Home cooks who make soup, fruit sauce, baby food or mash want a smooth purée without peeling and pipping first. They need a hand-cranked food mill that works over the cooking pot: purée drops in, while skins and pips stay behind. It rests on the pot's rim, one hand steadying it and the other cranking. Clogging must be cleared in use, without taking the mill apart. Stones and bones are removed beforehand.

Food is acidic and up to 100 °C. Everything goes in the dishwasher, and food-contact surfaces must meet Regulation (EC) 1935/2004.

The maker is a housewares firm. It has stamping, die casting, plastics moulding, wire work, machining, welding, enamelling and finishing in house or close by, and buys springs, fasteners, rubber, glass and turned parts from regular suppliers.

| Need | Target or limit |
|---|---|
| Volume | 100,000 a year |
| Works cost | 9 euros at most, for a 35 euro shelf price |
| Pot mouth, inside | 210 to 230 mm |
| Capacity to the brim | at least 1.4 litres |
| Largest round particle let through | 2.5, 3.5 or 9 mm, at the cook's choice |
| Cooked pieces taken in | up to 30 mm |
| Pips and cores passed over without jamming | up to 12 mm |
| Hard push on the crank | 40 N, nothing bends |
| Lifting | full, by one hand |
| Taking apart | no tools, 50 N at most, no more than 4 units to wash |
| Length / height | 380 / 210 mm at most |
| Mass, with everything for all three textures | 850 g at most |
| Life | 500 batches |

## Design

**What the pot allows**

The smallest pot has a mouth radius of 105 mm, and the mill has to hang inside it. If a handle of 6 mm wire is welded to the outside of the bowl, a band of 95.7 mm outside radius puts the legs at 101.7 mm. That leaves about 3 mm a side, so the band's bore becomes 190 mm.

A sieve across the whole bowl would give the most open area, but for the same drag per unit area its torque grows with the cube of the radius. Going from 58 to 95 mm costs 4.4 times the torque. I take a 116 mm sieve disc and let a cone of about 51 degrees feed it. Collar, cone and band together hold about 1.6 litres above the disc.

**Pressing the food through**

A plunger is the simple alternative. If cooked food needs about 40 kPa, an estimate still to be tested, a plunger over this disc needs 10,500 mm² × 0.04 = 420 N. That is too much for a hand over a hot pot. A turning, screw-shaped blade works on a little food at a time. Its leading edge gathers food, the gap narrows round the turn, and the trailing edge wipes the disc. Turned backward, it should scrape the skins off and so clear a clogged disc in use, which is to be tested with tomato and apple skins.

The leading edge stands 20 mm over the disc at 35 mm radius, above the middle of a 30 mm piece. It comes down over 190 degrees, about 1 in 6. Nearer the hub the mouth is lower, 12 mm at 25 mm radius, so large pieces have to move outward there.

A fixed blade would jam on an apple core, so blade and shaft can rise 14 mm against a spring. A 30 mm piece has a section of 707 mm², or 28 N at 40 kPa, and the spring should bracket that. Wire of 1.2 mm, 11.2 mm mean diameter and 9 active coils give 70,000 × 1.2⁴ / (8 × 11.2³ × 9) = 1.43 N/mm. From 57 mm free to 41.2 mm fitted that is 23 N, and 43 N at full lift.

**Holding it down without tools**

The spring needs something to push against. Brackets welded inside the bowl would add two pieces, two welds and crevices. Instead, two arches are pressed inward from the band, each above a 1 mm slit. A crossbar has upturned tabs that rise 6 mm into these pockets, and the spring holds them there. Pressing the bar down 6.5 mm frees it at 32 N. The force runs in a closed loop through disc, bowl and bar, so pressing the food takes no push from above.

The bar carries 43 N at its middle, about 91.5 mm from each pocket: 43/2 × 91.5 = 2.0 Nm. A flat 1.2 mm strip, 26.5 mm wide with the 6.3 mm shaft hole, would see about 400 MPa, and soft 304 yields near 230. With flanges 6.5 mm deep it sees about 90 MPa.

**Crank and bearings**

I drive the blade directly. Gears would cut the hand force but add pieces to buy and to clean. A 75 mm crank turns 40 N into 3 Nm and keeps the knob inside the rim's outline. The arm rises so that the knob's foot is 63 mm above the rim, leaving room for knuckles.

The shaft runs in two bearings about 47 mm apart, one in the crossbar and one in the disc. A push of 40 N at the knob loads them with up to about 133 and 93 N, when the blade is fully lifted. Bushes would be the safe choice, but every disc needs its own, so a mill would take four. The 9 euro limit decides: both bearings are necks flanged from the sheet. Their lands are 1.2 and 0.8 mm long, and they see about 18 and 19 MPa (133 / (6 × 1.2) and 93 / (6 × 0.8)).

The shaft's stops are pairs of ears pinched out of the rod, again with no added pieces. They cost strength. The worst case is the pair below the crossbar when the blade is fully lifted. Its section modulus is about 18.5 mm³, so bending alone gives 40 × 111 / 18.5 = 240 MPa, and with the torque I estimate about 340. Soft 304 would bend, so the crank is cold-drawn rod with a yield of 500 MPa.

**Materials and making**

Tinned steel rusts once scratched, and dishwasher alkali attacks bare aluminium, so everything but the knob is stainless: 304, with 301 for the spring and the push nut. At 100,000 a year, press tools pay.

- The bowl is 0.7 mm sheet. Its blank, about 280 mm, is 2.3 times the collar's diameter, so it takes three draws. Notches, floor and slits are pierced afterwards, and side punches press the pockets.
- The discs are 0.6 mm sheet with holes of 2, 3 or 8 mm. A 19 degree cone stiffens them, and three lugs drop into notches in the bowl's ledge to take the torque.
- The blade is pressed from 1.5 mm sheet and the crossbar from 1.2 mm.
- The hub is cold headed. It holds the blade square and its foot runs on the disc.
- Handle, hooks and foot ring are formed wire. A full mill weighs about 23 N. Held 200 mm from the axis, that gives each 6 mm handle wire 23 × 200 / 2 / 21.2 = 108 MPa. Each pot hook carries about a third of the weight, 8 N. A 40 N push at the knob, 96 mm above the pot's rim with the blade fully lifted, can add 40 × 96 / 172 = 22 N, as the hook stands 172 mm from the line through the other two supports. At the hook's tip, 43 mm out from its two legs, the 3.5 mm wire then sees 30 × 43 / 2 / 4.2 = 154 MPa. The legs' flattened ends are weaker but lean on the band, so they are to be tested with their welds.
- The knob is moulded in PP, open between its ribs so that it drains, under a drawn steel cap.

Three washers and the push nut are stock parts.

**Putting it together**

Foot ring, handle and hooks are resistance welded to the bowl, which is then passivated. The blade is laser welded to the hub. The crossbar slides onto the bent crank from below, and only then are the ears pinched, since they must not pass its bearing. The spring does pass over them. Hub and seat washer follow, and the hub is welded to the rod while a fork holds the spring back. Washer, knob, washer and push nut go on the pin, and the cap is crimped on. Last, a disc is dropped in and the crank unit latched over it.

**Checking against the brief**

- Pots: met at 210 and 230 mm by calculation. In the widest pot the band has 115 − 95.7 = 19.3 mm of play. Hooks of 122 mm radius would be enough only while the mill is centred: a sideways shove could slip one inside the rim and tip hot food. These reach 140 mm, and 140 − 19.3 = 120.7 mm is still 5.7 mm past the mouth's edge. They droop by only 15 degrees, so such a shove lifts their side by about 5 mm. Their grip and welds are to be tested by shoving a full mill sideways. A 200 mm mouth is too small.
- Capacity: met, 1.6 litres. Above about 1.2 litres thin juice can weep through the pocket slits, but it falls into the pot.
- Particle size: met at the disc, with holes of 2, 3 and 8 mm and gaps under 1.5 mm at the lugs, play included. Above about 1.2 litres, seeds of about 2 mm may slip out beside the crossbar's tabs. That is close to the finest limit of 2.5 mm, so it is to be tested.
- Pieces of 30 mm: to be tested, because of the low mouth near the hub.
- Cores of 12 mm: the 14 mm of lift is enough. A core near the rim pushes off centre and tilts the shaft in its bearings, so whether it slides up freely is to be tested.
- 40 N push: met for the crank with cooked food, at an estimated 340 MPa against 500. The bar's 90 MPa counts only the spring: the shaft's 133 N also pulls sideways on its tabs and the thin pockets, which must be worked out before release. The push tips the mill by up to 40 × 96 = 3.8 Nm, and a full mill's weight resists with only 23 × 57 = 1.3 Nm. The hand on the handle has to hold the rest; if trials on a pot show that it can't, the arm must come lower. The crossbar may roll up to about 9 degrees in its pockets, so a first sample should be tried. A stone thicker than 14 mm can bend the blade's root and the bar if the crank is forced.
- Lifting full: met for the wire. The round handle legs touch the thin band only along a line, so those welds are to be tested.
- Taking apart: met, three units and no tools; 32 N to release, 40 N if the bar is pressed right down. This holds with the blade down on the disc: a thick core left under it blocks the bar and must first be freed by turning back.
- Size: met, 343 mm long and 183 mm high, or 197 mm with the blade fully lifted.
- Mass: met, about 735 g (bowl 285, welded wires 135, discs 130, crank unit 185).
- Life: to be tested. Stainless running on stainless may gall. If it does, the bearings need bushes after all, and these must fit the 9 euros.
- Food contact and dishwasher: to be tested. The discs' cut edges are only polished, so their feel needs checking too.
- Cost: not costed, so the 9 euro limit isn't shown to hold; pieces, welds and assembly must be priced before release. The flanged bearings, pressed pockets and pinched ears serve it.

design.py (build123d, millimetres) builds the pieces and their assembly, and ends with product, the parts list, where each made piece names the folder of its shop programs. Its other words: bodies: what moves as one, the first standing still; joins: how the copies of a body hold; joints: a tree, each at 0 in the pose drawn; after: joints that move first; holds_by: the pair that keeps a setting, or hand, or load; stops: copies that meet at the end of a range; springs: their two ends; order: each copy with the way it comes from, and how far; show: about six seconds of the product at work; set: formed after fitting; beside: lies by the product; carries: the load of its use; yearly: how many are made in a year; spec: the ratings, loads, sizes and flows of such a product; lead: screwed in along its way; aside: pushed off its place meanwhile.

FILE: design.py
"""Hand-cranked food mill, 19 cm, with three discs."""
from math import pi, radians, tan

from build123d import *
from build123d.topology import SkipClean


# Foot ring
FOOT_WIRE, FOOT_R = 4, 58.5

# Bowl: radii of its outside, heights above the floor
BOWL_T = 0.7
RIM_R, RIM_Z = 100, 84
BAND_R, BAND_Z = 95 + BOWL_T, 57
COLLAR_R, COLLAR_Z = 61, 14
LEDGE_R, NOTCH_R, NOTCH_W = 52, 56, 9  # open floor, with a notch for each lug of the disc
POCKET_W, POCKET_H, POCKET_DRAFT, SLIT_H = 13, 12.5, 27, 1
POCKET_DEPTH = 3.8
LATCH_Z = 68.5  # lower edge of the pockets, top of the crossbar

# Handle and pot hooks, along the middle of the wire
HANDLE_WIRE, HANDLE_W, HANDLE_L, HANDLE_Z, HANDLE_END_Z, HANDLE_BEND = 6, 26, 129, 82, 58, 7
HOOK_WIRE, HOOK_W, HOOK_ANGLE, HOOK_Z, HOOK_END_Z, HOOK_BEND = 3.5, 38, 60, 81, 63, 4
HOOK_ARM, HOOK_RISE, LOOP_L, LOOP_R, LOOP_DROOP = 14.5, 16, 54, 12, 15  # reaches 140 from the axis, to stay on the widest pot's rim when shoved
HOOK_FLAT = 10
SPOT_D, SPOT_DEPTH, SPOT_PITCH = 2.4, 0.2, 6  # the electrodes' marks

# Discs
DISC_T, DISC_R, CONE_R, PEAK_R, CONE_SLOPE = 0.6, 58, 53, 13, 19
DISC_NECK, DISC_NECK_T = 1.2, 0.4  # the lower bearing, flanged down from the peak
LUGS, LUG_W, LUG_ROOT, LUG_R, LUG_H, RELIEF = 3, 8, 53.8, 55.4, 3, 1
SECTORS, FIELD = 6, (17, 52)  # the perforated ring
PERFORATION = {"fine": (2, 4.2), "medium": (3, 5.2), "coarse": (8, 11.5)}  # hole, pitch
SPARE_Y, SPARE_STEP = 165, 3.7

# Crank
ROD, BEARING_HOLE = 6, 6.3
CRANK_R = 75
CRANK_ANGLE, CRANK_BEND, ELBOW_Z, WRIST_Z = 78, 12, 77, 127
LIFT = 14  # the blade rides over pips and cores that the spring cannot crush
TIP_Z, PIN_Z, TIP_CHAMFER = 1, 180.5, 1  # the rod's ends; at full lift the tip still fills the disc's bearing
EAR_SPAN, EAR_ROOT, EAR_T, EAR_H = 8.6, 3.6, 1.6, 2.2  # pairs of stops, pinched out of the rod in the crank's plane
BAR_FLOAT = 2  # unlatched, the crossbar rises so far to its stop

# Blade, and the hub that holds it square and runs on the disc's peak
BLADE_T, BLADE_R, FLAT_R, SWEEP, LEAD_SLOPE = 1.5, 58.5, 11, 190, 26  # the mouth is 20 high at the middle of the perforated ring
BLADE_HOLE = 15.1
WIPE = 0.2  # the trailing edge stays so far off the disc, so the spring bears on the hub alone
HUB_D, SPIGOT_D, SLEEVE_D, HUB_T, HUB_H, HUB_HOLE = 17, 15, 8.2, 2, 10, 6.02
BEAD_D, BEAD_H = 9, 1  # a recess under the hub takes the weld to the shaft; beads are not drawn

# Crossbar
BAR_T = 1.2
BAR_W, BAR_END_W = 26.5, 12.5
FLANGE_Y, FLANGE_H, FLANGE_DRAFT = 91, 6.5, 10
FLANGE_END_H = 4
PANEL_W, PANEL_END_W, PANEL_Y, PANEL_DEPTH, PANEL_DRAFT = 18, 6, 87, 1, 60
BAR_NECK, BAR_NECK_T = 1.8, 0.6  # the upper bearing, flanged down from the panel
TAB_W, TAB_H, TAB_Y = 8.5, 6, 94.1

# Spring, washers to ISO 7089 (M6 at the knob, M8 under the spring) and push nut for a 6 mm rod
SPRING_WIRE, SPRING_D, SPRING_COILS, SPRING_FREE = 1.2, 12.4, 9, 57
WASHER_D, WASHER_HOLE, SEAT_D, SEAT_HOLE, WASHER_T = 12, 6.4, 16, 8.4, 1.6
NUT_D, NUT_CONE_D, NUT_H, NUT_T, NUT_TEETH, NUT_SLOT = 15.3, 10, 1.3, 0.3, 6, 0.8

# Knob and cap
KNOB_Z, KNOB_R, KNOB_H, KNOB_TAPER, EDGE_R = 147, 11.2, 29.5, 13.5, 1
KNOB_WALL, BOSS_R, BOSS_FOOT, BOSS_Z, END_PLAY, DRAFT = 2, 5.25, 4, 27, 0.5, 0.2
KNOB_BORE = 6.2  # at its waist; drafted toward both ends
LIP, RIBS, RIB_T = 1.2, 3, 1.2  # open from below between the ribs, so it rinses and drains
GATE_FLAT, GATE_DRAFT = 0.7, 1  # a flat on the rim keeps the gate's vestige clear of the cap
CAP_T = 0.4
CAP_SKIRT, CAP_RISE, CAP_TOP_R = 4.5, 6.3, 7.5

# Sizes that follow from the others
SEAT_Z = FOOT_WIRE + BOWL_T
CONE_H = (CONE_R - PEAK_R) * tan(radians(CONE_SLOPE))
HUB_Z = SEAT_Z + CONE_H + DISC_T
BLADE_Z = SEAT_Z + DISC_T + WIPE + (CONE_R - FLAT_R) * tan(radians(CONE_SLOPE))
SPIGOT_H = BLADE_Z + BLADE_T - HUB_Z
SPRING_Z = HUB_Z + SPIGOT_H + HUB_T + WASHER_T
PANEL_Z = LATCH_Z - PANEL_DEPTH
SPRING_L = PANEL_Z - BAR_T - SPRING_Z
NECK_R = SPRING_D / 2  # both necks have run out into flat sheet here
WASHER_Z = KNOB_Z + BOSS_FOOT - WASHER_T
NUT_Z = KNOB_Z + BOSS_Z + WASHER_T + END_PLAY
KNOB_LEAN = tan(radians(KNOB_TAPER))
KNOB_TOP_R = KNOB_R + KNOB_H * KNOB_LEAN
CAP_SLOPE = CAP_RISE / (KNOB_TOP_R - CAP_TOP_R)


def sheet_section(points, radii, t):
    """A section through formed sheet: a line with rounded corners, and thickness t to its left."""
    with BuildSketch() as section:
        with BuildLine():
            FilletPolyline(points, radius=radii)
            offset(amount=t, side=Side.LEFT)
        make_face()
    return section.sketch


def turned(section):
    with BuildPart() as body:
        with BuildSketch(Plane.XZ):
            add(section)
        revolve(axis=Axis.Z)
    return body.part


def wire_form(path, d):
    with BuildPart() as form:
        with BuildSketch(Plane(path @ 0, z_dir=path % 0)):
            Circle(d / 2)
        sweep(path=path)
    return form.part


def bowl_section(inner=LEDGE_R, outer=RIM_R):
    """Ledge, collar, cone, band and rim."""
    flange = RIM_Z - BOWL_T
    return sheet_section([(inner, FOOT_WIRE), (COLLAR_R, FOOT_WIRE), (COLLAR_R, COLLAR_Z), (BAND_R, BAND_Z),
                          (BAND_R, flange), (outer, flange)], [COLLAR_R - FOOT_R, 6, 12, 1.4], BOWL_T)


def pocket_form(skin):
    """The arch that is pressed into the band at +y, grown by skin."""
    with BuildPart() as form:
        with BuildSketch(Plane.XZ.offset(-BAND_R)):
            with Locations((0, LATCH_Z)):
                SlotOverall(2 * (POCKET_H + skin), POCKET_W + 2 * skin, rotation=90)
        extrude(amount=POCKET_DEPTH + skin, taper=POCKET_DRAFT)
        fillet(form.faces().sort_by(Axis.Y)[0].edges(), 2 * BOWL_T + skin)
        split(bisect_by=Plane.XY.offset(LATCH_Z))
        if skin:
            Cylinder(BAND_R - skin / 2, 2 * RIM_Z, mode=Mode.INTERSECT)
    return form.part


def make_bowl(pockets=True):
    with BuildPart() as bowl:
        add(turned(bowl_section()))
        with BuildSketch():
            with PolarLocations(NOTCH_R - NOTCH_W / 2, LUGS):
                Rectangle(NOTCH_W, NOTCH_W)
        extrude(amount=SEAT_Z, mode=Mode.SUBTRACT)
        with Locations((0, 0, LATCH_Z - SLIT_H / 2)):
            Box(POCKET_W + 2 * BOWL_T, 2 * RIM_R, SLIT_H, mode=Mode.SUBTRACT)
        if pockets:
            with PolarLocations(0, 2):
                add(pocket_form(BOWL_T))
                add(pocket_form(0), mode=Mode.SUBTRACT)
            fillet(bowl.edges(Select.NEW).filter_by_position(Axis.Z, LATCH_Z + SLIT_H, RIM_Z), BOWL_T)
    return bowl.part


def make_foot_ring():
    with BuildPart() as hoop:
        Torus(FOOT_R, FOOT_WIRE / 2)
    return hoop.part


def leg_x(width, wire):
    """Where the legs of a wire loop stand, so that they touch the band."""
    return ((BAND_R + wire / 2) ** 2 - (width / 2) ** 2) ** 0.5


def handle_path():
    x, y = leg_x(HANDLE_W, HANDLE_WIRE), HANDLE_W / 2
    with BuildLine() as path:
        side = FilletPolyline((x, -y, HANDLE_END_Z), (x, -y, HANDLE_Z), (x + HANDLE_L, -y, HANDLE_Z), radius=HANDLE_BEND)
        TangentArc(side @ 1, side @ 1 + (0, HANDLE_W), tangent=side % 1)
        mirror(side, about=Plane.XZ)
    return path.wire()


def make_handle():
    return wire_form(handle_path(), HANDLE_WIRE)


def hook_path():
    root = Vector(leg_x(HOOK_W, HOOK_WIRE), -HOOK_W / 2, HOOK_Z)
    knee = root + Vector(HOOK_ARM, 0).rotate(Axis.Y, -HOOK_RISE)
    apex = knee + Vector(LOOP_L, HOOK_W / 2).rotate(Axis.Y, LOOP_DROOP)
    side = [Vector(root.X, root.Y, HOOK_END_Z), root, knee]
    with BuildLine() as path:
        FilletPolyline(*side, apex, *[(p.X, -p.Y, p.Z) for p in side[::-1]], radius=[HOOK_BEND] * 2 + [LOOP_R] + [HOOK_BEND] * 2)
    return path.wire()


def make_hook():
    path, d = hook_path(), HOOK_WIRE
    neck = Plane(path @ 0 + (0, 0, HOOK_FLAT + 1.2 * d), x_dir=path @ 0 - (0, 0, HOOK_END_Z), z_dir=(0, 0, 1))
    with BuildPart() as leg:
        with BuildSketch(neck.offset(-1.2 * d)) as flat:
            with Locations((-0.3 * d, 0)):
                Rectangle(0.4 * d, 1.96 * d)
        with BuildSketch(neck):
            with BuildLine():
                for start in range(45, 360, 90):
                    CenterArc((0, 0), d / 2, start, 90)
            make_face()
        loft()
        extrude(flat.sketch, amount=-HOOK_FLAT)
        with BuildSketch(Plane(neck.from_local_coords((-0.1 * d, 0, -1.2 * d - HOOK_FLAT / 2)), (0, 0, 1), neck.x_dir)):
            with GridLocations(SPOT_PITCH, 0, 2, 1):
                Circle(SPOT_D / 2)
        extrude(amount=-SPOT_DEPTH, mode=Mode.SUBTRACT)
    with BuildPart() as hook:
        add(wire_form(path, d))
        Cylinder(RIM_R + d, 2 * neck.origin.Z, mode=Mode.SUBTRACT)
        add([leg.part, leg.part.mirror(Plane.XZ)])
    return hook.part


def neck_section(t, wall, height, z):
    """A bearing's neck, flanged from a pilot hole and ironed to its wall; it hangs by height under sheet of thickness t at z."""
    bore = BEARING_HOLE / 2
    root, mouth = (bore + wall, z), (bore, z + t)
    with BuildSketch() as section:
        Polygon((bore, z - height), (bore + wall, z - height), root, (NECK_R, z), (NECK_R, z + t), mouth, align=None)
        for corner, radius in ((root, t), (mouth, t + wall)):
            fillet(section.vertices().sort_by_distance(corner)[0], radius)
    return section.sketch


def disc_neck():
    return neck_section(DISC_T, DISC_NECK_T, DISC_NECK, CONE_H)


def disc_section(outer=DISC_R):
    with BuildSketch() as section:
        add(sheet_section([(NECK_R, CONE_H), (PEAK_R, CONE_H), (CONE_R, 0), (outer, 0)], 3, DISC_T))
        add(disc_neck())
    return section.sketch


def lug_section(down=LUG_H):
    return sheet_section([(LUG_ROOT, 0), (LUG_R - DISC_T, 0), (LUG_R - DISC_T, -down)], 0.8, DISC_T)


def disc_holes(grade):
    """The holes of one sector, in rings that are centred in the perforated field."""
    hole, pitch = PERFORATION[grade]
    rings, places = int((FIELD[1] - FIELD[0] - hole) / pitch) + 1, []
    for k in range(rings):
        r = sum(FIELD) / 2 + (k - (rings - 1) / 2) * pitch
        count = int(2 * pi * r / pitch / SECTORS)
        places += [Vector(r, 0).rotate(Axis.Z, (i + 0.5) * 360 / SECTORS / count) for i in range(count)]
    return places


def make_disc(grade):
    with BuildPart() as sector:
        with BuildSketch(Plane.XZ):
            add(disc_section())
        revolve(axis=Axis.Z, revolution_arc=360 / SECTORS)
        with Locations(disc_holes(grade)):
            Hole(PERFORATION[grade][0] / 2, depth=2 * CONE_H)
    with BuildPart() as third:
        add([sector.part, sector.part.rotate(Axis.Z, -360 / SECTORS)])
        with Locations((LUG_ROOT + DISC_R / 2, 0)):
            Box(DISC_R, LUG_W + 2 * RELIEF, 4 * DISC_T, mode=Mode.SUBTRACT)
        with BuildSketch(Plane.XZ):
            add(lug_section())
        extrude(amount=LUG_W / 2, both=True)
    with SkipClean(), BuildPart() as disc:
        with PolarLocations(0, LUGS):
            add(third.part)
    return disc.part


def crank_path():
    with BuildLine() as path:
        FilletPolyline((0, 0, TIP_Z), (0, 0, ELBOW_Z), (CRANK_R, 0, WRIST_Z), (CRANK_R, 0, PIN_Z), radius=CRANK_BEND)
    return path.wire()


def make_crank(ears=True):
    with BuildPart() as crank:
        add(wire_form(crank_path(), ROD))
        chamfer(crank.faces().filter_by(GeomType.PLANE).edges(), TIP_CHAMFER)
        if ears:
            with Locations((0, 0, HUB_Z + HUB_H),  # the hub is welded against these
                           (0, 0, PANEL_Z - BAR_T - BAR_NECK - LIFT - EAR_H),  # these end the lift, under the crossbar
                           (0, 0, PANEL_Z + BAR_FLOAT),  # these keep the unlatched crossbar off the elbow
                           (CRANK_R, 0, WASHER_Z - EAR_H)):  # these carry the knob
                with Locations((0, 0, EAR_H / 2)):
                    with GridLocations(EAR_ROOT + ROD, 0, 2, 1):
                        Box(ROD, ROD, EAR_H, mode=Mode.SUBTRACT)
                    Box(EAR_SPAN, EAR_T, EAR_H)
    return crank.part


def vane(turns=(0, SWEEP), slopes=(-CONE_SLOPE, LEAD_SLOPE)):
    """The screw surface: its trailing edge, along +x, follows the disc's cone and rim, and it rises clockwise."""
    with BuildPart() as screw:
        for k in range(13):
            turn, slope = (a + (b - a) * k / 12 for a, b in (turns, slopes))
            rim = (FIELD[1] - FLAT_R) * tan(radians(slope))
            with BuildSketch(Plane.XZ.rotated((0, 0, -turn))):
                add(sheet_section([(1, 0), (FLAT_R, 0), (FIELD[1], rim), (BAND_R, rim)], [3, 3 + BLADE_T], BLADE_T))
        loft()
    return screw.part


def blade_outline():
    """A sector that sweeps the floor out to the bowl's collar, closed round the hub."""
    with BuildSketch() as outline:
        with BuildLine():
            rim = CenterArc((0, 0), BLADE_R, 0, -SWEEP)
            Polyline(rim @ 1, (0, 0), rim @ 0)
        make_face()
        fillet(outline.vertices().sort_by_distance(rim @ 1)[0], 14)
        fillet(outline.vertices().sort_by_distance(rim @ 0)[0], 2)
        Circle(FLAT_R - 0.8)
    return outline.sketch


def make_blade():
    with BuildPart() as blade:
        add(vane())
        with BuildSketch(Plane.XZ):
            Polygon((1, 0), (FLAT_R, 0), (FLAT_R, BLADE_T), (1, BLADE_T), align=None)
        revolve(axis=Axis.Z, revolution_arc=360 - SWEEP)
        extrude(blade_outline(), amount=BLADE_R, both=True, mode=Mode.INTERSECT)
        Hole(BLADE_HOLE / 2)
    return blade.part


def lozenge(width, end_width, length):
    """Widest at the middle, end_width at y = +-length."""
    with BuildSketch() as plan:
        Polygon((width / 2, 0), (end_width / 2, length), (-end_width / 2, length),
                (-width / 2, 0), (-end_width / 2, -length), (end_width / 2, -length), align=None)
        fillet(plan.vertices().filter_by_position(Axis.Y, -1, 1), 80)
    return plan.sketch


def bar_form(under):
    """All that lies below the crossbar's top face (under = 0) or its underside (under = BAR_T)."""
    inset, outset = (under * tan(radians(45 - draft / 2)) for draft in (FLANGE_DRAFT, PANEL_DRAFT))
    with BuildPart() as form:
        with BuildSketch(Plane.XY.offset(-under)):
            add(lozenge(BAR_W - 2 * inset, BAR_END_W - 2 * inset, RIM_R))
        extrude(amount=-2 * FLANGE_H, taper=-FLANGE_DRAFT)
        fillet([e for e in form.edges().group_by(Axis.Z)[-1] if abs(e.center().X) > 1], 2 * BAR_T - under)
        with BuildSketch(Plane.XY.offset(-under)) as panel:
            add(lozenge(PANEL_W + 2 * outset, PANEL_END_W + 2 * outset, PANEL_Y + outset))
            fillet([v for v in panel.vertices() if abs(v.Y) > PANEL_Y - 1], 0.45 * PANEL_END_W + outset)
        extrude(amount=-PANEL_DEPTH, taper=PANEL_DRAFT, mode=Mode.SUBTRACT)
    return form.part


def tab_section(up=TAB_H):
    return sheet_section([(FLANGE_Y, -BAR_T), (TAB_Y, -BAR_T), (TAB_Y, up)], 2 * BAR_T, BAR_T)


def bar_neck():
    return neck_section(BAR_T, BAR_NECK_T, BAR_NECK, -PANEL_DEPTH - BAR_T)


def make_crossbar():
    with BuildPart() as bar:
        add(bar_form(0))
        add(bar_form(BAR_T), mode=Mode.SUBTRACT)
        with BuildSketch(Plane.YZ):
            Polygon((0, -FLANGE_H), (FLANGE_Y, -FLANGE_END_H), (FLANGE_Y, TAB_H), (0, TAB_H), align=None)
            mirror(about=Plane.YZ)
        extrude(amount=BAR_W, both=True, mode=Mode.INTERSECT)
        with BuildSketch(Plane.YZ):
            add(tab_section())
            mirror(about=Plane.YZ)
        extrude(amount=TAB_W / 2, both=True, dir=(1, 0, 0))
        fillet(bar.edges().filter_by(Axis.Y).group_by(Axis.Z)[-1], 1.5)
        Hole(NECK_R)
        add(turned(bar_neck()))
    return bar.part


def ring(outside, hole, height):
    with BuildPart() as body:
        with BuildSketch():
            Circle(outside / 2)
            Circle(hole / 2, mode=Mode.SUBTRACT)
        extrude(amount=height)
    return body.part


def make_hub():
    """Its foot runs on the disc; the blade sits on the spigot, and the sleeve centres washer and spring."""
    bore, top = HUB_HOLE / 2, SPIGOT_H + HUB_T
    with BuildPart() as hub:
        with BuildSketch(Plane.XZ):
            Polygon((bore, BEAD_H), (BEAD_D / 2, 0), (SPIGOT_D / 2, 0), (SPIGOT_D / 2, SPIGOT_H), (HUB_D / 2, SPIGOT_H),
                    (HUB_D / 2, top), (SLEEVE_D / 2, top), (SLEEVE_D / 2, HUB_H), (bore, HUB_H), align=None)
        revolve(axis=Axis.Z)
    return hub.part


def make_spring():
    return ring(SPRING_D, SPRING_D - 2 * SPRING_WIRE, SPRING_L)


def make_washer():
    return ring(WASHER_D, WASHER_HOLE, WASHER_T)


def make_seat_washer():
    return ring(SEAT_D, SEAT_HOLE, WASHER_T)


def make_push_nut():
    """A flat ring with a cone of teeth that bite into the rod."""
    with BuildPart() as nut:
        with BuildSketch(Plane.XZ):
            Polygon((ROD / 2, NUT_H - NUT_T), (NUT_CONE_D / 2, 0), (NUT_D / 2, 0),
                    (NUT_D / 2, NUT_T), (NUT_CONE_D / 2, NUT_T), (ROD / 2, NUT_H), align=None)
        revolve(axis=Axis.Z)
        with PolarLocations(NUT_CONE_D / 4, NUT_TEETH):
            Box(NUT_CONE_D / 2, NUT_SLOT, 2 * NUT_H, mode=Mode.SUBTRACT)
    return nut.part


def make_knob():
    """A cone with no floor: wide windows run right through it, between the ribs that carry the boss."""
    bore, mouth, room = (KNOB_BORE + DRAFT) / 2, KNOB_R - LIP, KNOB_R + BOSS_Z * KNOB_LEAN - KNOB_WALL
    base, rim = (KNOB_R, 0), (KNOB_TOP_R, KNOB_H)
    with BuildPart() as knob:
        with BuildSketch(Plane.XZ) as section:
            Polygon((mouth, 0), base, rim, (KNOB_TOP_R - KNOB_WALL, KNOB_H + KNOB_WALL * CAP_SLOPE), (room, BOSS_Z),
                    (bore, BOSS_Z), (KNOB_BORE / 2, (BOSS_FOOT + BOSS_Z) / 2), (bore, BOSS_FOOT), (mouth - DRAFT, BOSS_FOOT), align=None)
            fillet([section.vertices().sort_by_distance(p)[0] for p in (base, rim)], EDGE_R)
        revolve(axis=Axis.Z)
        gate = section.sketch.edges().filter_by(GeomType.CIRCLE).sort_by(Axis.X)[-1].arc_center + (EDGE_R - GATE_FLAT, 0)
        for lean in (-GATE_DRAFT, GATE_DRAFT):
            split(bisect_by=Plane(gate, z_dir=Vector(-1, 0).rotate(Axis.Y, lean)))
        for z, wall, draft in ((BOSS_FOOT, mouth - DRAFT, DRAFT), (BOSS_Z, room, 0)):
            with BuildSketch(Plane.XY.offset(z)) as opening:
                Circle(wall - DRAFT)
                Circle(BOSS_R + draft, mode=Mode.SUBTRACT)
                with PolarLocations(KNOB_TOP_R / 2, RIBS):
                    Rectangle(KNOB_TOP_R, RIB_T + 2 * draft, mode=Mode.SUBTRACT)
                add(opening.faces().sort_by(Axis.X)[0], mode=Mode.REPLACE)
                fillet(opening.vertices(), RIB_T / 2)
        window = loft(mode=Mode.PRIVATE)
        with PolarLocations(0, RIBS):
            add(window, mode=Mode.SUBTRACT)
    return knob.part


def cap_section(corner, end):
    """Inside of the cap, from its middle over the corner to the end of the skirt."""
    return sheet_section([(0, CAP_RISE), (CAP_TOP_R, CAP_RISE), corner, end], [6, EDGE_R], CAP_T)


def make_cap():
    return turned(cap_section((KNOB_TOP_R, 0), (KNOB_TOP_R - CAP_SKIRT * KNOB_LEAN, -CAP_SKIRT)))

if __name__ == "__main__":
    crank = Rot(0, 0, CRANK_ANGLE)
    pin = crank * Pos(CRANK_R, 0, 0)
    hook, washer = make_hook(), make_washer()
    assembly = Compound(children=[
        Location() * make_bowl(),  # Bowl-1
        Pos(0, 0, FOOT_WIRE / 2) * make_foot_ring(),  # Foot ring-1
        Rot(0, 0, 180) * make_handle(),  # Handle-1
        *[Rot(0, 0, side * HOOK_ANGLE) * hook for side in (-1, 1)],  # Pot hook
        Pos(0, 0, SEAT_Z) * make_disc("medium"),  # Medium disc-1
        Pos(0, SPARE_Y, LUG_H) * make_disc("fine"),  # Fine disc-1
        Pos(0, SPARE_Y, LUG_H + SPARE_STEP) * Rot(0, 0, 180) * make_disc("coarse"),  # Coarse disc-1
        crank * make_crank(),  # Crank-1
        crank * Pos(0, 0, BLADE_Z) * make_blade(),  # Blade-1
        Pos(0, 0, HUB_Z) * make_hub(),  # Hub-1
        Pos(0, 0, SPRING_Z - WASHER_T) * make_seat_washer(),  # Seat washer-1
        Pos(0, 0, SPRING_Z) * make_spring(),  # Spring-1
        Pos(0, 0, LATCH_Z) * make_crossbar(),  # Crossbar-1
        pin * Pos(0, 0, WASHER_Z) * washer,  # Washer-1
        pin * Pos(0, 0, KNOB_Z) * make_knob(),  # Knob-1
        pin * Pos(0, 0, KNOB_Z + BOSS_Z) * washer,  # Washer-2
        pin * Pos(0, 0, NUT_Z) * make_push_nut(),  # Push nut-1
        pin * Pos(0, 0, KNOB_Z + KNOB_H) * make_cap(),  # Cap-1
    ])

STEEL = {"material": "stainless steel 304", "finish": "polished stainless steel"}
UP, DOWN = [0, 0, 1], [0, 0, -1]
RELEASE = TAB_H + 0.5  # the crossbar goes down so far to leave its pockets
BAR_STROKE = 11.8  # pressed right down, it meets the bowl's cone

product = {
    "name": "Food mill",
    "yearly": 100000,

    "pieces": {
        "Bowl": {"folder": "bowl", **STEEL, "inside": "brushed stainless steel"},
        "Foot ring": {"folder": "foot_ring", **STEEL},
        "Handle": {"folder": "handle", **STEEL},
        "Pot hook": {"folder": "pot_hook", **STEEL},
        "Fine disc": {"folder": "fine_disc", **STEEL},
        "Medium disc": {"folder": "medium_disc", **STEEL},
        "Coarse disc": {"folder": "coarse_disc", **STEEL},
        "Crank": {"folder": "crank", **STEEL, "set": True},
        "Blade": {"folder": "blade", **STEEL, "finish": "stainless steel"},
        "Hub": {"folder": "hub", **STEEL, "finish": "stainless steel"},
        "Spring": {"folder": "spring", "material": "stainless spring steel 301", "finish": "stainless steel"},
        "Crossbar": {"folder": "crossbar", **STEEL},
        "Knob": {"folder": "knob", "material": "PP", "finish": "black plastic"},
        "Cap": {"folder": "cap", **STEEL, "set": True},
        "Washer": {"bought": "ISO7089 M6", **STEEL, "finish": "stainless steel"},
        "Seat washer": {"bought": "ISO7089 M8", **STEEL, "finish": "stainless steel"},
        "Push nut": {"bought": "push-on retaining clip for 6 mm rod", "material": "stainless spring steel 301", "finish": "stainless steel"},
    },
    "bodies": {
        # The disc only lies on the ledge, keyed by its lugs, and lifts out after the crank unit
        "frame": ["Bowl-1", "Foot ring-1", "Handle-1", "Pot hook-1", "Pot hook-2", "Medium disc-1"],
        "crossbar": ["Crossbar-1"],
        # The spring and the washers are captive, but free to turn on the rod
        "crank": ["Crank-1", "Blade-1", "Hub-1", "Seat washer-1", "Spring-1", "Washer-1", "Washer-2", "Push nut-1"],
        "knob": ["Knob-1", "Cap-1"],
    },
    "joins": [
        *[[wire, "Bowl-1", "weld"] for wire in ("Foot ring-1", "Handle-1", "Pot hook-1", "Pot hook-2")],  # resistance welds
        ["Blade-1", "Hub-1", "weld"],  # laser, all round on both faces, so no lap stays open
        ["Hub-1", "Crank-1", "weld"],  # laser, all round in the hub's recess, while a fork holds the spring back
        ["Push nut-1", "Crank-1", "clamp"],  # its tool bottoms on the rod's end, which sets the knob's end play
        ["Cap-1", "Knob-1", "crimp"],
        ["Coarse disc-1", "Fine disc-1", "rests"],
    ],
    "joints": [
        # Pressed down, the crossbar swings clear of the pockets. The whole crank unit then lifts out, which no joint says
        {"name": "latch", "type": "turn-slide", "on": "frame", "moves": "crossbar", "at": [0, 0, LATCH_Z], "axis": UP,
         "range": [-BAR_STROKE, 0], "after": {"latch.slide": -RELEASE}},
        # Food lifts the blade and the spring returns it
        {"name": "crank", "type": "turn-slide", "on": "frame", "moves": "crank", "at": [0, 0, BLADE_Z], "axis": UP,
         "range": [0, LIFT], "holds_by": "load"},
        {"name": "knob", "type": "hinge", "on": "crank", "moves": "knob", "axis": UP,
         "at": Vector(CRANK_R, 0, KNOB_Z).rotate(Axis.Z, CRANK_ANGLE)},
    ],
    "stops": [*[{"joint": "latch.slide", "at": at, "between": ["Crossbar-1", "Bowl-1"]} for at in (0, -BAR_STROKE)],
              {"joint": "crank.slide", "at": 0, "between": ["Hub-1", "Medium disc-1"]},
              {"joint": "crank.slide", "at": LIFT, "between": ["Crank-1", "Crossbar-1"]}],
    "springs": [{"copy": "Spring-1", "from": ["crank", [0, 0, SPRING_Z]], "to": ["crossbar", [0, 0, SPRING_Z + SPRING_L]]}],
    "carries": [{"on": ["Medium disc-1"], "newtons": 60}],  # a full bowl of food, and the spring at full lift
    "spec": {"size": [None, None, 183], "grams": 670,
             "loads": [{"on": "Knob-1", "newtons": 40, "way": Vector(0, -1).rotate(Axis.Z, CRANK_ANGLE)}]},  # 3 Nm, clockwise
    "beside": ["Fine disc-1", "Coarse disc-1"],
    "order": [
        {"put": ["Foot ring-1"]},
        {"put": ["Bowl-1"], "from": UP, "travel": 20},
        {"put": ["Handle-1"], "from": [-1, 0, 0], "travel": 20},
        *[{"put": [f"Pot hook-{n}"], "from": Vector(1, 0).rotate(Axis.Z, side * HOOK_ANGLE), "travel": 20}
          for n, side in ((1, -1), (2, 1))],
        {"put": ["Medium disc-1"], "from": UP, "travel": 90},
        {"group": "blade on hub", "steps": [
            {"put": ["Blade-1"]}, *[{"put": [copy], "from": UP, "travel": 20} for copy in ("Hub-1", "Seat washer-1")]]},
        {"group": "crank unit", "steps": [
            {"put": ["Crank-1"]},
            # The ears are pinched once the crossbar is on; the spring passes over them
            *[{"put": [copy], "from": DOWN, "travel": 70} for copy in ("Crossbar-1", "Spring-1", "@blade on hub")],
            *[{"put": [copy], "from": UP, "travel": 40} for copy in ("Washer-1", "Knob-1", "Washer-2", "Push nut-1", "Cap-1")]]},
        # Lowered beside the pockets; the crossbar is pressed down, swung under them and let go.
        {"put": ["@crank unit"], "aside": {"Crossbar-1": [0, 0, -RELEASE]},
         "path": [[0, 0, 0.25], [0, 0, 90]], "lead": 4, "at": [0, 0, 0]},
        {"put": ["Fine disc-1"], "from": UP, "travel": 20},
        {"put": ["Coarse disc-1"], "from": UP, "travel": 20},
    ],
    "show": [
        {"move": {"crank.turn": -720, "knob": 720}, "seconds": 2.8, "steady": True},
        {"move": {"crank.turn": -900, "knob": 900, "crank.slide": LIFT / 2}, "seconds": 0.7, "steady": True},
        {"move": {"crank.turn": -1080, "knob": 1080, "crank.slide": 0}, "seconds": 0.7, "steady": True},
        {"move": {"crank.turn": -720, "knob": 720}, "seconds": 1.8},
    ],
}
